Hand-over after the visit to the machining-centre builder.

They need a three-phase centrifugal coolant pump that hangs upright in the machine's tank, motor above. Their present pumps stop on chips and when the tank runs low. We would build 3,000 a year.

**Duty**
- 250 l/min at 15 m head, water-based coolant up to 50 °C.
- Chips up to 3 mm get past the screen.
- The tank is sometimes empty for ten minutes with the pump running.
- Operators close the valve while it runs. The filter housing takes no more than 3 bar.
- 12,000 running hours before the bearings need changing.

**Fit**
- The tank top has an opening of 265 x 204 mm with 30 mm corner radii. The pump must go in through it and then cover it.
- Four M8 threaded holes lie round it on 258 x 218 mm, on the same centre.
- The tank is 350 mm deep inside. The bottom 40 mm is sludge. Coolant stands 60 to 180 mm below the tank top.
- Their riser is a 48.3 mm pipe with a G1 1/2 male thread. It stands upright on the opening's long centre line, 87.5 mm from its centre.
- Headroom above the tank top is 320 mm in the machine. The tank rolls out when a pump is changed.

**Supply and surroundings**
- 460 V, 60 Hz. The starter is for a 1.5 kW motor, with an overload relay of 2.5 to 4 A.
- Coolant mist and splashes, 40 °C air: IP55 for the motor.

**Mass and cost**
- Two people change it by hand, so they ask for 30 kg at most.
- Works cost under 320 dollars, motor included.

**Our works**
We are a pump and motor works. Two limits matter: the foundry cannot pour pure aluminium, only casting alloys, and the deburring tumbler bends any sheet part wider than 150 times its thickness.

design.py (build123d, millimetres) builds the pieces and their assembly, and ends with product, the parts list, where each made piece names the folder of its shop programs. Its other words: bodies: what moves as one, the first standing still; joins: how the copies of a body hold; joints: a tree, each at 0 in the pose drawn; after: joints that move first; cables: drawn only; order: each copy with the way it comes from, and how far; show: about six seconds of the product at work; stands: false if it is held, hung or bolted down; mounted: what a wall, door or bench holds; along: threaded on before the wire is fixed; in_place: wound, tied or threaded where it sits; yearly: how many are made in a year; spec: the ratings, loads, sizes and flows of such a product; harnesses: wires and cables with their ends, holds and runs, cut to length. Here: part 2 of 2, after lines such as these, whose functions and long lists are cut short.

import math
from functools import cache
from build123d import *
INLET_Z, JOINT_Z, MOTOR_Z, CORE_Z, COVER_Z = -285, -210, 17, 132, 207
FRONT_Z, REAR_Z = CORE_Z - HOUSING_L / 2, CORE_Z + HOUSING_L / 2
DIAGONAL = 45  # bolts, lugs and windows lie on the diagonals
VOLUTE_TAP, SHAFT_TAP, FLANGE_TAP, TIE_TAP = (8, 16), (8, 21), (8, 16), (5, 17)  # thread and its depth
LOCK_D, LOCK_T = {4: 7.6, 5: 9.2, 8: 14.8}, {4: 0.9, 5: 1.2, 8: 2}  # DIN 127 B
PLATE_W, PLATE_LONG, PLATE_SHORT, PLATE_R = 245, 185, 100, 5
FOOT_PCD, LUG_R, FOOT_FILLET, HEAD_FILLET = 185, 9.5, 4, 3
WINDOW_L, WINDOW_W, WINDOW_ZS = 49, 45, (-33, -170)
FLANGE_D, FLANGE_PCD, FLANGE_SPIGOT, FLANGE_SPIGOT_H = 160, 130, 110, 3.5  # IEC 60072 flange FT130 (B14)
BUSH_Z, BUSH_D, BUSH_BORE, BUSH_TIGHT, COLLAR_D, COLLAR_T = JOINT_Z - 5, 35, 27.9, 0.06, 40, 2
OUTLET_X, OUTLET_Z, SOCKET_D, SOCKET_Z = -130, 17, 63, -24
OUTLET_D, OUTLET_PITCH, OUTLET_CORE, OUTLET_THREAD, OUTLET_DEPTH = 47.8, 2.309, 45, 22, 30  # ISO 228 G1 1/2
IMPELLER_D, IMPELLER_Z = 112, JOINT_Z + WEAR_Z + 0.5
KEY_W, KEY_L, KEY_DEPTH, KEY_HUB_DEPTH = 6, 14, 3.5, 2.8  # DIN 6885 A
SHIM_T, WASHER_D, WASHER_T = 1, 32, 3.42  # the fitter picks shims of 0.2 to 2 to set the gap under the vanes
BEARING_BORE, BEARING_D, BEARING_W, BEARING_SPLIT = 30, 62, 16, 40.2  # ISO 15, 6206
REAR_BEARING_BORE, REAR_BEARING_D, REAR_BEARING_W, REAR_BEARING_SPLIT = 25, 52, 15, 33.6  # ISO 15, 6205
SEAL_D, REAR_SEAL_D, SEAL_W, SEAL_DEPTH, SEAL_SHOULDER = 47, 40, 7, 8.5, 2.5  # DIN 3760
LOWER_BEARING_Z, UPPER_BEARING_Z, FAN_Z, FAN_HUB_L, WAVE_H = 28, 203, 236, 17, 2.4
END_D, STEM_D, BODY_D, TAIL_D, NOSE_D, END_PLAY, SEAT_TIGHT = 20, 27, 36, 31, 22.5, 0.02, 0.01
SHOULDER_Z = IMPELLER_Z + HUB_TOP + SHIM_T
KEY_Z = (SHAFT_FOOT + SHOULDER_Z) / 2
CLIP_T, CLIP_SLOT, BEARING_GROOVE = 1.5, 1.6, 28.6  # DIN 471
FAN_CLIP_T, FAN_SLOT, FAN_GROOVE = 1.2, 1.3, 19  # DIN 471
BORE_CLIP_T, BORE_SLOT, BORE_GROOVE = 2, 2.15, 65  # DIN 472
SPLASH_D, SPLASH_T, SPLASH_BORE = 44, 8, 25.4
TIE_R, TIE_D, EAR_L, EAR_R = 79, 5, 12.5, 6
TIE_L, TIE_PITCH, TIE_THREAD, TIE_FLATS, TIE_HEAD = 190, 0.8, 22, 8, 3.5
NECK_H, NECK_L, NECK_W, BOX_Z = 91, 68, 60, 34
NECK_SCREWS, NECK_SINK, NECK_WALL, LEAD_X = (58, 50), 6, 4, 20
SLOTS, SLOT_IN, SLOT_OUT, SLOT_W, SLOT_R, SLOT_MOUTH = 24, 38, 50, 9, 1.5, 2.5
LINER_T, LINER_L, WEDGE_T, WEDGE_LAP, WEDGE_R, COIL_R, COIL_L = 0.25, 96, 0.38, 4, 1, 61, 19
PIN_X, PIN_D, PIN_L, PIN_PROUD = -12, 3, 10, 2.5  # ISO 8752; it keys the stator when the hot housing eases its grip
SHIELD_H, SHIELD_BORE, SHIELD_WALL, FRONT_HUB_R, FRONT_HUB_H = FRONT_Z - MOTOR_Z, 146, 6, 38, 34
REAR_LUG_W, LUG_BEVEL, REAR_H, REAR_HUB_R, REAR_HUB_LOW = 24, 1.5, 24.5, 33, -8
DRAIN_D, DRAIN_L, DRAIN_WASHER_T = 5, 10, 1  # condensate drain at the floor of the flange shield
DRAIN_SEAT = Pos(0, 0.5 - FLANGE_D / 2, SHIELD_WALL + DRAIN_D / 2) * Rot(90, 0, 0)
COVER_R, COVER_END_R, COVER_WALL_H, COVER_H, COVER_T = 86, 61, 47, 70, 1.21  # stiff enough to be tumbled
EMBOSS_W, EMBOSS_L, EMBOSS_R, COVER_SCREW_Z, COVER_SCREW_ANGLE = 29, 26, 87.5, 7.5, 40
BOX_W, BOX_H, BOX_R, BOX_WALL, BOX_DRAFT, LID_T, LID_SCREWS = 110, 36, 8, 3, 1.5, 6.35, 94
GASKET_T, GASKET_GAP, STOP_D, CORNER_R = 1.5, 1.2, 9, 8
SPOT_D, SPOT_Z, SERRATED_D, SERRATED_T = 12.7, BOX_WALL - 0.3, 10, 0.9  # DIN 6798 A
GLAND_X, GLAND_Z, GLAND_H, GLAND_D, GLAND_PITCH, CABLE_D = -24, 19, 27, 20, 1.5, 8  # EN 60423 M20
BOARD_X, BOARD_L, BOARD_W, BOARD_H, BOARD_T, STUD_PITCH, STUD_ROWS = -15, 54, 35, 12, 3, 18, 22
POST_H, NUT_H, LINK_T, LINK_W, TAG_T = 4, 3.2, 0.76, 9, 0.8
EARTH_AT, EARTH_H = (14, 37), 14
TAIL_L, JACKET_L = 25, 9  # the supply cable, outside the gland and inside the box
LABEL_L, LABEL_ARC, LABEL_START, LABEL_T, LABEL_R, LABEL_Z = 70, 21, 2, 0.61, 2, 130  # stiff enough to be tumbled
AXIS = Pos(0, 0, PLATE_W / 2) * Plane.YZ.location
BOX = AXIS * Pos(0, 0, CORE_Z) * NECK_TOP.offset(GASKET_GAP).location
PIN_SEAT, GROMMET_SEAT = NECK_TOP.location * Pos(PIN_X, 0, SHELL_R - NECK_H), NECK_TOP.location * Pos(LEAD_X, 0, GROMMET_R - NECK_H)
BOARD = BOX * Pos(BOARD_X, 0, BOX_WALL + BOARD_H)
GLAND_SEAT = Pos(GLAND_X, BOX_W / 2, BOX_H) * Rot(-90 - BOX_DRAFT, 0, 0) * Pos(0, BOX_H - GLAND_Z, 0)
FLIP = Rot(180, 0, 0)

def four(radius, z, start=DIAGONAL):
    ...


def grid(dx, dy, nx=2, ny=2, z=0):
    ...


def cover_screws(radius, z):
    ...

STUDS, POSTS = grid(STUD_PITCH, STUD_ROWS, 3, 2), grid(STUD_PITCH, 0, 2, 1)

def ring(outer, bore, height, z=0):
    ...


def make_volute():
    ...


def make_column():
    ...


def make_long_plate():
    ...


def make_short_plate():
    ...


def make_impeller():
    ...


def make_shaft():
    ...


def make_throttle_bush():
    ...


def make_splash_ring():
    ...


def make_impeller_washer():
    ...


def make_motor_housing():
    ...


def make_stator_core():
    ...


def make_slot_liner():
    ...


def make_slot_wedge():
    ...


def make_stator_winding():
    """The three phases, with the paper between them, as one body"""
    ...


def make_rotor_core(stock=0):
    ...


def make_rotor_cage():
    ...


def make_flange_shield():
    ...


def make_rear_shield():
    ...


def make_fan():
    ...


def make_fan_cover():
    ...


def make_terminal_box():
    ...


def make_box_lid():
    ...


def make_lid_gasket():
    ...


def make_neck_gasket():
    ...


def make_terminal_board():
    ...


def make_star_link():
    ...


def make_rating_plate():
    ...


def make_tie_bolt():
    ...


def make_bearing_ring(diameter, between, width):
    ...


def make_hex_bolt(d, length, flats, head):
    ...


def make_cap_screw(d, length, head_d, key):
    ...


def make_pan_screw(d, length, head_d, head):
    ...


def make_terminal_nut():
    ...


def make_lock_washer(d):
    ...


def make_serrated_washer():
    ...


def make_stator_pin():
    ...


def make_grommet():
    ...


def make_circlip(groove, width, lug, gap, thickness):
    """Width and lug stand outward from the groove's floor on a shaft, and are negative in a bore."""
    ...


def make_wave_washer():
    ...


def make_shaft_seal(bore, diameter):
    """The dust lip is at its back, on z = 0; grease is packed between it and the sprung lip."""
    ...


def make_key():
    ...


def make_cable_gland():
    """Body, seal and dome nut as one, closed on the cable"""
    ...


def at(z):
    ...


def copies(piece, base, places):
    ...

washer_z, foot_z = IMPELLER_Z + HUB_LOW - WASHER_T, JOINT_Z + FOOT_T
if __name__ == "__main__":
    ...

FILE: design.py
    squeezed = (GASKET_T - GASKET_GAP) / 2
    pump_bolt, lock_washer, nut = make_hex_bolt(8, 25, 13, 5.3), make_lock_washer(8), make_terminal_nut()
    short_screw, small_washer = make_pan_screw(4, 8, 8, 3.1), make_lock_washer(4)
    on_washer, on_tags, in_well = Pos(0, 0, LOCK_T[4]), BOARD * Pos(0, 0, NUT_H + 2 * TAG_T), BOARD * Pos(0, 0, BOARD_T - BOARD_H)
    assembly = Compound(children=[
        at(JOINT_Z) * make_volute(),  # Volute-1
        AXIS * Rot(0, 0, DIAGONAL) * make_column(),  # Column-1
        at(BUSH_Z) * make_throttle_bush(),  # Throttle bush-1
        AXIS * make_long_plate(),  # Long plate-1
        AXIS * make_short_plate(),  # Short plate-1
        *copies(make_cap_screw(8, 30, 13, 6), AXIS * FLIP, four(FLANGE_PCD / 2, 0)),  # Flange screw
        *copies(lock_washer, AXIS, four(FOOT_PCD / 2, foot_z)),  # Lock washer
        *copies(pump_bolt, AXIS, four(FOOT_PCD / 2, foot_z + LOCK_T[8])),  # Volute bolt
        AXIS * make_shaft(),  # Shaft-1
        at(WINDOW_ZS[0] - SPLASH_T / 2) * make_splash_ring(),  # Splash ring-1
        at(SHOULDER_Z - SHIM_T) * ring(28, END_D + 0.06, SHIM_T),  # Shim-1
        at(KEY_Z) * Pos(END_D / 2 - KEY_DEPTH, 0) * Rot(0, 90, 0) * make_key(),  # Key-1
        at(IMPELLER_Z) * make_impeller(),  # Impeller-1
        at(washer_z) * make_impeller_washer(),  # Impeller washer-1
        at(washer_z - LOCK_T[8]) * lock_washer,  # Lock washer-5
        at(washer_z - LOCK_T[8]) * FLIP * pump_bolt,  # Impeller bolt-1
        at(CORE_Z) * make_rotor_core(),  # Rotor core-1
        at(CORE_Z) * make_rotor_cage(),  # Rotor cage-1
        at(CORE_Z) * make_motor_housing(),  # Motor housing-1
        at(CORE_Z) * make_stator_core(),  # Stator core-1
        *copies(make_slot_liner(), at(CORE_Z), PolarLocations(0, SLOTS)),  # Slot liner
        at(CORE_Z) * make_stator_winding(),  # Stator winding-1
        *copies(make_slot_wedge(), at(CORE_Z), PolarLocations(0, SLOTS)),  # Slot wedge
        at(CORE_Z) * PIN_SEAT * Pos(0, 0, PIN_PROUD) * make_stator_pin(),  # Stator pin-1
        at(CORE_Z) * GROMMET_SEAT * make_grommet(),  # Grommet-1
        at(LABEL_Z) * Rot(0, 0, 90 - LABEL_START - LABEL_ARC) * make_rating_plate(),  # Rating plate-1
        at(MOTOR_Z) * make_flange_shield(),  # Flange shield-1
        at(MOTOR_Z) * DRAIN_SEAT * ring(10, 5.3, DRAIN_WASHER_T),  # Drain washer-1
        at(MOTOR_Z) * DRAIN_SEAT * Pos(0, 0, DRAIN_WASHER_T) * make_pan_screw(DRAIN_D, 8, 9.5, 3.7),  # Drain screw-1
        at(REAR_Z) * make_rear_shield(),  # Rear shield-1
        *copies(make_lock_washer(TIE_D), AXIS, four(TIE_R, REAR_Z + REAR_H)),  # Tie lock washer
        *copies(make_tie_bolt(), AXIS, four(TIE_R, REAR_Z + REAR_H + LOCK_T[TIE_D])),  # Tie bolt
        at(LOWER_BEARING_Z) * make_bearing_ring(BEARING_BORE, BEARING_SPLIT, BEARING_W),  # Bearing inner ring-1
        at(LOWER_BEARING_Z) * make_bearing_ring(BEARING_D, BEARING_SPLIT, BEARING_W),  # Bearing outer ring-1
        at(UPPER_BEARING_Z) * make_bearing_ring(REAR_BEARING_BORE, REAR_BEARING_SPLIT, REAR_BEARING_W),  # Rear bearing inner ring-1
        at(UPPER_BEARING_Z) * make_bearing_ring(REAR_BEARING_D, REAR_BEARING_SPLIT, REAR_BEARING_W),  # Rear bearing outer ring-1
        at(LOWER_BEARING_Z - CLIP_T) * make_circlip(BEARING_GROOVE, 3.5, 5, 4.2, CLIP_T),  # Bearing circlip-1
        at(LOWER_BEARING_Z + BEARING_W) * make_circlip(BORE_GROOVE, -5.5, -7.3, 8.1, BORE_CLIP_T),  # Bore circlip-1
        at(UPPER_BEARING_Z + REAR_BEARING_W) * make_wave_washer(),  # Wave washer-1
        at(MOTOR_Z - FLANGE_SPIGOT_H + SEAL_DEPTH) * FLIP * make_shaft_seal(BEARING_BORE, SEAL_D),  # Shaft seal-1
        at(REAR_Z + REAR_H - SEAL_DEPTH) * make_shaft_seal(REAR_BEARING_BORE, REAR_SEAL_D),  # Rear shaft seal-1
        at(FAN_Z) * make_fan(),  # Fan-1
        at(FAN_Z + FAN_HUB_L) * Rot(0, 0, 90) * make_circlip(FAN_GROOVE, 2.6, 4, 3.6, FAN_CLIP_T),  # Fan circlip-1
        at(COVER_Z) * make_fan_cover(),  # Fan cover-1
        *copies(small_washer, at(COVER_Z), cover_screws(EMBOSS_R, COVER_SCREW_Z)),  # Cover lock washer
        *copies(short_screw, at(COVER_Z), cover_screws(EMBOSS_R + LOCK_T[4], COVER_SCREW_Z)),  # Cover screw
        BOX * Pos(0, 0, squeezed - GASKET_T) * make_neck_gasket(),  # Neck gasket-1
        BOX * make_terminal_box(),  # Terminal box-1
        *copies(make_serrated_washer(), BOX, grid(*NECK_SCREWS, z=SPOT_Z)),  # Box lock washer
        *copies(make_pan_screw(5, 20, 9.5, 3.7), BOX, grid(*NECK_SCREWS, z=SPOT_Z + SERRATED_T)),  # Box screw
        BOARD * make_terminal_board(),  # Terminal board-1
        *copies(small_washer, in_well, POSTS),  # Board lock washer
        *copies(make_pan_screw(4, 10, 8, 3.1), in_well * on_washer, POSTS),  # Board screw
        *copies(make_hex_bolt(4, 16, 7, 2.8), BOARD * Pos(0, 0, -BOARD_T), [stud * FLIP for stud in STUDS]),  # Terminal stud
        *copies(nut, BOARD, STUDS),  # Stud nut
        BOARD * STUDS[1] * Pos(0, 0, NUT_H) * make_star_link(),  # Star link-1
        *copies(small_washer, on_tags, STUDS),  # Terminal lock washer
        *copies(nut, on_tags * on_washer, STUDS),  # Terminal nut
        BOX * Pos(*EARTH_AT, EARTH_H + TAG_T) * small_washer,  # Earth lock washer-1
        BOX * Pos(*EARTH_AT, EARTH_H + TAG_T) * on_washer * short_screw,  # Earth screw-1
        BOX * GLAND_SEAT * make_cable_gland(),  # Cable gland-1
        BOX * Pos(0, 0, BOX_H - squeezed) * make_lid_gasket(),  # Lid gasket-1
        BOX * Pos(0, 0, BOX_H + GASKET_GAP) * make_box_lid(),  # Box lid-1
        *copies(make_pan_screw(6, 20, 12, 4.6), BOX, grid(LID_SCREWS, LID_SCREWS, z=BOX_H + GASKET_GAP + LID_T)),  # Lid screw
    ])


def made(name, material, finish, **more):
    return {name: {"folder": name.lower().replace(" ", "_"), "material": material, "finish": finish, **more}}


def bought(name, material, finish, grams, **more):
    return {"bought": name, "material": material, "finish": finish, "grams": grams, **more}


def all_of(name, count):
    return [f"{name}-{i + 1}" for i in range(count)]


def put(what, way, travel):
    return {"put": [what] if isinstance(what, str) else what, "from": way, "travel": travel}


def point(base, x, y, z):
    return [round(v, 3) for v in (base * Pos(x, y, z)).position]


def way(base, x, y, z):
    return [round(v, 4) for v in ((base * Pos(x, y, z)).position - base.position).normalized()]


def tag(stud, height, x, y):
    """A ring terminal on a stud, at a height over its lower nut; the wire leaves along x, y."""
    return {"on": f"Terminal stud-{stud + 1}", "by": "ring M4", "at": point(BOARD * STUDS[stud], 0, 0, NUT_H + height), "out": way(BOX, x, y, 0), "row": BOX_SIDE}


FAN_END, PUMP_END, BOX_SIDE = [1, 0, 0], [-1, 0, 0], [0, 1, 0]
GREEN, CREAM = "#66785f paint", "#c9cc98 paint"
LINERS, WEDGES, GLAND, AMPS = all_of("Slot liner", SLOTS), all_of("Slot wedge", SLOTS), BOX * GLAND_SEAT, 2.9
COIL_END = BOX * Pos(LEAD_X, 0, COIL_R - NECK_H - GASKET_GAP)

# The winding's six leads: net, terminal, free length, and where the fitter leads them in the box
LEADS = {
    "W2": ("star", tag(0, LINK_T, 1, -1), 96, [(LEAD_X, -8, 8), (12, -24, 22), (-12, -26, 18)]),
    "U2": ("star", tag(1, LINK_T, 1, -1), 60, [(6, -22, 18)]),
    "V2": ("star", tag(2, LINK_T, 1, 0), 38, []),
    "U1": ("L1", tag(3, 0, 1, -1), 78, [(LEAD_X + 2, 0, 6), (12, -2, 22), (-10, -2, 22)]),
    "V1": ("L2", tag(4, 0, 1, -1), 52, [(10, 1, 20)]),
    "W1": ("L3", tag(5, 0, 1, 0), 37.5, []),
}
# The supply's cores: terminal, free length, colour; the earth core has the most slack
CORES = {
    "L1": (tag(3, TAG_T, 0, 1), 27, "brown"),
    "L2": (tag(4, TAG_T, 0, 1), 27, "black"),
    "L3": (tag(5, TAG_T, -1, 1), 36, "grey"),
    "PE": ({"on": "Earth screw-1", "by": "ring M4", "at": point(BOX, *EARTH_AT, EARTH_H), "out": [0, 0, 1], "row": BOX_SIDE}, 70, "green-yellow"),
}

product = {
    "name": "Immersion coolant pump",
    "yearly": 3000,
    "pieces": {
        **made("Volute", "cast iron", GREEN, threads=[{"male": False, "d": OUTLET_D, "pitch": OUTLET_PITCH, "from": [OUTLET_X, 0, OUTLET_Z], "to": [OUTLET_X, 0, OUTLET_Z - OUTLET_THREAD]}]),
        **made("Column", "aluminium A356", GREEN),
        **made("Throttle bush", "bronze CuSn12", "bronze"),
        **made("Long plate", "aluminium 5052-H32", GREEN),
        **made("Short plate", "aluminium 5052-H32", GREEN),
        **made("Shaft", "stainless steel 420", "stainless steel"),
        **made("Splash ring", "rubber NBR", "black rubber"),
        **made("Impeller", "cast iron", GREEN),
        **made("Impeller washer", "stainless steel 304", "stainless steel"),
        **made("Rotor core", "electrical steel M400-50A", "grey paint"),
        **made("Rotor cage", "aluminium A356", "aluminium"),
        **made("Motor housing", "aluminium A380", CREAM),
        **made("Stator core", "electrical steel M400-50A", "grey paint"),
        **made("Slot liner", "aramid paper", "#e8dcb0 plastic"),
        **made("Slot wedge", "aramid paper", "#e8dcb0 plastic"),
        **made("Stator winding", "copper winding", "copper"),
        **made("Rating plate", "aluminium 5052-H32", "dark grey paint"),
        **made("Flange shield", "aluminium A356", CREAM, threads=[
            {"male": False, "d": TIE_D, "pitch": TIE_PITCH, "from": point(lug, 0, 0, 0), "to": point(lug, 0, 0, -TIE_TAP[1])} for lug in four(TIE_R, SHIELD_H)]),
        **made("Rear shield", "cast iron", CREAM),
        **made("Tie bolt", "bolt steel 23MnB4", CREAM, threads=[{"male": True, "d": TIE_D, "pitch": TIE_PITCH, "from": [0, 0, TIE_THREAD - TIE_L], "to": [0, 0, -TIE_L]}]),
        **made("Fan", "PP-GF30", "black plastic"),
        **made("Fan cover", "steel DC01", CREAM),
        **made("Neck gasket", "rubber NBR", "black rubber"),
        **made("Terminal box", "aluminium A380", CREAM),
        **made("Terminal board", "PBT-GF30 V0", "black plastic"),
        **made("Star link", "brass C260", "brass"),
        **made("Lid gasket", "rubber NBR", "black rubber"),
        **made("Box lid", "aluminium 5052-H32", "aluminium"),
        "Flange screw": {"bought": "ISO4762 M8x30", "finish": "zinc steel"},  # fitted with thread locker
        "Volute bolt": {"bought": "ISO4017 M8x25"},
        "Impeller bolt": {"bought": "ISO4017 M8x25"},
        "Cover screw": {"bought": "ISO7045 M4x8"},
        "Earth screw": {"bought": "ISO7045 M4x8"},
        "Box screw": {"bought": "ISO7045 M5x20"},
        "Board screw": {"bought": "ISO7045 M4x10"},
        "Lid screw": {"bought": "ISO7045 M6x20"},
        "Terminal stud": {"bought": "ISO4017 M4x16", "material": "brass", "finish": "brass"},
        "Stud nut": {"bought": "ISO4032 M4", "material": "brass", "finish": "brass"},
        "Terminal nut": {"bought": "ISO4032 M4", "material": "brass", "finish": "brass"},
        "Drain screw": {"bought": "ISO7045 M5x8"},
        "Drain washer": {"bought": "NYLON M5"},
        "Bearing inner ring": {"bought": "BEARING 6206"},  # both bearings are sealed and greased for life
        "Bearing outer ring": {"bought": "BEARING 6206"},
        "Rear bearing inner ring": {"bought": "BEARING 6205"},
        "Rear bearing outer ring": {"bought": "BEARING 6205"},
        "Lock washer": bought("spring lock washer M8, DIN 127 B, 8.1 x 14.8 x 2", "zinc steel", "zinc steel", 1.6),
        "Box lock washer": bought("serrated lock washer M5, DIN 6798 A, 5.3 x 10", "zinc steel", "zinc steel", 0.3),
        "Tie lock washer": bought("spring lock washer M5, DIN 127 B, 5.1 x 9.2 x 1.2", "zinc steel", "zinc steel", 0.4),
        **{f"{use} lock washer": bought("spring lock washer M4, DIN 127 B, 4.1 x 7.6 x 0.9", "zinc steel", "zinc steel", 0.2) for use in ("Cover", "Board", "Terminal", "Earth")},
        "Stator pin": bought("slotted spring pin ISO 8752 3 x 10, heavy duty, 6.32 kN", "spring steel", "blackened spring steel", 0.3),
        "Grommet": bought("silicone rubber grommet for a 12 mm hole, 12 x 8, 3 mm panel", "silicone", "black rubber", 1),
        "Shim": bought("shim ring 20 x 28 x 1, steel, DIN 988", "steel strip, cold rolled", "steel", 2.4),
        "Key": bought("parallel key DIN6885 A 6 x 6 x 14, steel C45", "steel C45", "bright steel", 3.6),
        "Bearing circlip": bought("shaft circlip DIN 471 30 x 1.5, groove 28.6 x 1.6", "spring steel", "blackened spring steel", 3.2),
        "Fan circlip": bought("shaft circlip DIN 471 20 x 1.2, groove 19 x 1.3", "spring steel", "blackened spring steel", 1.3),
        "Bore circlip": bought("bore circlip DIN 472 62 x 2, groove 65 x 2.15", "spring steel", "blackened spring steel", 12),
        "Wave washer": bought("wave spring washer for bearing 6205, 51.6 x 43.5 x 0.6, 100 N", "spring steel", "bright steel", 2.9, flexible=True),
        "Shaft seal": bought("rotary shaft seal 30 x 47 x 7, type AS, nbr", "rubber", "black rubber", 15.8),  # both seals turn their sprung lips outward
        "Rear shaft seal": bought("rotary shaft seal 25 x 40 x 7, type AS, nbr", "rubber", "black rubber", 11.8),
        "Cable gland": bought("cable gland M20 x 1.5, cable 7 to 13 mm, nylon, IP68", "pa6", "black plastic", 12,
                              threads=[{"male": True, "d": GLAND_D, "pitch": GLAND_PITCH, "from": [0, 0, 0], "to": [0, 0, -8]}]),
    },
    "bodies": {
        "frame": ["Column-1"],
        "rotor": ["Shaft-1", "Rotor core-1", "Rotor cage-1", "Bearing inner ring-1", "Rear bearing inner ring-1", "Bearing circlip-1", "Fan-1", "Fan circlip-1",
                  "Splash ring-1", "Shim-1", "Key-1", "Impeller-1", "Impeller washer-1", "Lock washer-5", "Impeller bolt-1"],
    },
    "joins": [
        ["Rotor cage-1", "Rotor core-1", "overmould"],
        *[[copy, "Shaft-1", "press"] for copy in ("Rotor core-1", "Bearing inner ring-1", "Rear bearing inner ring-1", "Fan-1")],
        ["Splash ring-1", "Shaft-1", "press"],  # stretched over the shaft
        ["Stator core-1", "Motor housing-1", "press"],  # shrunk into the heated housing
        ["Stator pin-1", "Motor housing-1", "press"],
        ["Long plate-1", "Short plate-1", "weld"],  # MIG, square butt from both sides
        *[[paper, other, "glue"] for paper in LINERS + WEDGES for other in ("Stator core-1", "Stator winding-1")],
        ["Rating plate-1", "Motor housing-1", "glue"],
        ["Shaft seal-1", "Flange shield-1", "press"],
        ["Rear shaft seal-1", "Rear shield-1", "press"],
        ["Throttle bush-1", "Column-1", "press"],
        ["Grommet-1", "Motor housing-1", "snap"],
        ["Bearing circlip-1", "Shaft-1", "snap"],
        ["Fan circlip-1", "Shaft-1", "snap"],
        ["Bore circlip-1", "Flange shield-1", "snap"],
    ],
    "joints": [{"name": "shaft", "type": "hinge", "on": "frame", "moves": "rotor", "at": point(AXIS, 0, 0, LOWER_BEARING_Z + BEARING_W / 2), "axis": PUMP_END}],
    "order": [
        {"group": "stator", "steps": [{"put": ["Stator core-1"]}, put(LINERS, FAN_END, 100), put(WEDGES, FAN_END, 100),
                                      {"put": ["Stator winding-1"], "in_place": "wound"}]},  # the inserter draws wedges and coils in with one stroke
        {"group": "housing", "steps": [{"put": ["Motor housing-1"]}, put("Stator pin-1", BOX_SIDE, 40), put("@stator", FAN_END, 160), put("Grommet-1", BOX_SIDE, 40),
                                       put("Rating plate-1", [0, 0, 1], 20)]},
        {"group": "rotor pack", "steps": [{"put": ["Rotor core-1"]}, put("Rotor cage-1", FAN_END, 130)]},  # the cage is cast in the core's slots
        {"group": "flange end", "steps": [{"put": ["Flange shield-1"]}, put(["Bearing inner ring-1", "Bearing outer ring-1"], FAN_END, 40), put("Bore circlip-1", FAN_END, 30),
                                          put("Drain washer-1", [0, 0, -1], 15), put("Drain screw-1", [0, 0, -1], 15)]},
        {"group": "rear end", "steps": [{"put": ["Rear shield-1"]}, put("Rear shaft seal-1", FAN_END, 20), put("Wave washer-1", PUMP_END, 30)]},
        {"group": "board", "steps": [{"put": ["Terminal board-1"]}, put(all_of("Terminal stud", 6), [0, -1, 0], 30), put(all_of("Stud nut", 6), BOX_SIDE, 20)]},
        {"group": "column", "steps": [{"put": ["Column-1"]}, put("Long plate-1", [0, -1, 0], 110), put("Short plate-1", BOX_SIDE, 110), put("Throttle bush-1", PUMP_END, 30)]},
        {"put": ["Shaft-1"]},
        put("@rotor pack", FAN_END, 200),
        put("@flange end", PUMP_END, 310),
        put("Bearing circlip-1", PUMP_END, 280),
        put("Shaft seal-1", PUMP_END, 280),
        put(["Rear bearing inner ring-1", "Rear bearing outer ring-1"], FAN_END, 60),
        put("@housing", FAN_END, 220),
        put("@rear end", FAN_END, 70),
        put(all_of("Tie lock washer", 4), FAN_END, 20),
        put(all_of("Tie bolt", 4), FAN_END, 200),
        put("Fan-1", FAN_END, 40),
        put("Fan circlip-1", FAN_END, 30),
        put("Fan cover-1", FAN_END, 80),
        *[put(f"Cover {part}-{i + 1}", way(AXIS * place, 0, 0, 1), 15) for i, place in enumerate(cover_screws(EMBOSS_R, 0)) for part in ("lock washer", "screw")],
        put("Neck gasket-1", BOX_SIDE, 20),
        put("Terminal box-1", BOX_SIDE, 40),
        put(all_of("Box lock washer", 4), BOX_SIDE, 50),
        put(all_of("Box screw", 4), BOX_SIDE, 50),
        put("@board", BOX_SIDE, 50),
        put(all_of("Board lock washer", 2), BOX_SIDE, 40),
        put(all_of("Board screw", 2), BOX_SIDE, 40),
        put("Star link-1", BOX_SIDE, 30),
        put("Cable gland-1", way(BOX * GLAND_SEAT, 0, 0, 1), 20),
        put([*all_of("Terminal lock washer", 6), "Earth lock washer-1"], BOX_SIDE, 40),
        put([*all_of("Terminal nut", 6), "Earth screw-1"], BOX_SIDE, 40),
        put("Lid gasket-1", BOX_SIDE, 20),
        put("Box lid-1", BOX_SIDE, 20),
        put(all_of("Lid screw", 4), BOX_SIDE, 30),
        put("Splash ring-1", PUMP_END, 220),
        put("@column", PUMP_END, 270),
        *[{"put": [f"Flange screw-{i}" for i in pair], "path": [[-40, 0, 0], [0, side * PLATE_LONG, 0]]} for pair, side in (((1, 4), 1), ((2, 3), -1))],
        put("Shim-1", PUMP_END, 30),
        {"put": ["Key-1"], "path": [[0, KEY_W, 0], [-30, 0, 0]]},
        put("Impeller-1", PUMP_END, 40),
        put("Impeller washer-1", PUMP_END, 20),
        put("Lock washer-5", PUMP_END, 20),
        put("Impeller bolt-1", PUMP_END, 40),
        put("Volute-1", PUMP_END, 70),
        put(all_of("Lock washer", 4), FAN_END, 20),
        put(all_of("Volute bolt", 4), FAN_END, 35),
    ],
    "harnesses": [
        {"name": "Winding leads", "after": "Star link-1",  # they come with the winding and pass the grommet before the rear shield goes on
         "ends": {"coil": {"on": "Stator winding-1", "by": "lead", "at": point(COIL_END, 0, 0, 0), "out": BOX_SIDE,
                           "pins": {name: point(COIL_END * place, 0, 0, 0) for name, place in zip(LEADS, grid(2.3, 2.3, 3, 2))}},
                  **{name: end for name, (_, end, _, _) in LEADS.items()}},
         "holds": {"neck": {"at": point(BOX, LEAD_X, 0, -8), "along": BOX_SIDE}},
         "runs": [{"via": ["coil", 23.2, "neck"], "cover": "sleeve"},
                  *[["neck", length, *[point(BOX, *p) for p in led], name] for name, (_, _, length, led) in LEADS.items()]],
         "wires": [[net, f"coil.{name}", f"{name}.1", "0.75 mm2 silicone 600 V black", AMPS] for name, (net, *_) in LEADS.items()]},
        {"name": "Supply", "after": "Cable gland-1",  # it goes on to the machine's fuses, contactor and overload relay
         "ends": {"mains": {"by": "open", "at": point(GLAND, 0, 0, GLAND_H + TAIL_L), "out": way(GLAND, 0, 0, -1)},
                  "jacket": {"by": "strip", "at": point(GLAND, 0, 0, -JACKET_L), "along": way(GLAND, 0, 0, -1)},
                  **{net: end for net, (end, _, _) in CORES.items()}},
         "holds": {"gland": {"by": "Cable gland-1", "at": point(GLAND, 0, 0, GLAND_H / 2), "along": way(GLAND, 0, 0, -1)}},
         "runs": [["mains", GLAND_H / 2 + TAIL_L, "gland", GLAND_H / 2 + JACKET_L, "jacket"], *[["jacket", length, net] for net, (_, length, _) in CORES.items()]],
         "cables": [{"kind": "4x1.5 cable 600 V", "d": CABLE_D, "from": "mains", "to": "jacket",
                     "cores": [[net, net, net, colour, AMPS * (net != "PE")] for net, (_, _, colour) in CORES.items()]}],
         "wires": [[net, f"jacket.{net}", f"{net}.1", f"1.5 mm2 600 V {colour}", AMPS * (net != "PE")] for net, (_, _, colour) in CORES.items()]},
    ],
    "show": [{"move": {"shaft": 360}, "seconds": 2}, {"move": {"shaft": 2880}, "seconds": 4, "steady": True}],
    "stands": False,
    "mounted": ["Long plate-1", "Short plate-1"],
    "spec": {
        "volts": 460, "watts": 1500, "ip": 55,
        "size": [COVER_Z + COVER_H - INLET_Z, None, PLATE_W],
        "mates": [["Volute-1", "G1 1/2 port", point(at(JOINT_Z), OUTLET_X, 0, OUTLET_Z), FAN_END],
                  ["Flange shield-1", "housing seat 6206"], ["Shaft-1", "shaft seat 6206"], ["Rear shield-1", "housing seat 6205"], ["Shaft-1", "shaft seat 6205"],
                  ["Shaft-1", "keyed shaft 20", point(AXIS, 0, 0, KEY_Z), PUMP_END], ["Impeller-1", "keyed hub 20"]],
        "flows": [{"of": "coolant", "bar": 2.8, "in": point(AXIS, 0, 0, INLET_Z + 3), "out": point(at(JOINT_Z), OUTLET_X, 0, OUTLET_Z - 3), "bore": 8}],
        "loads": [{"joint": "shaft", "newton_metres": 12}, {"in": "Volute-1", "bar": 2.8}, {"on": "Impeller-1", "newtons": 400, "way": PUMP_END}],
    },
}
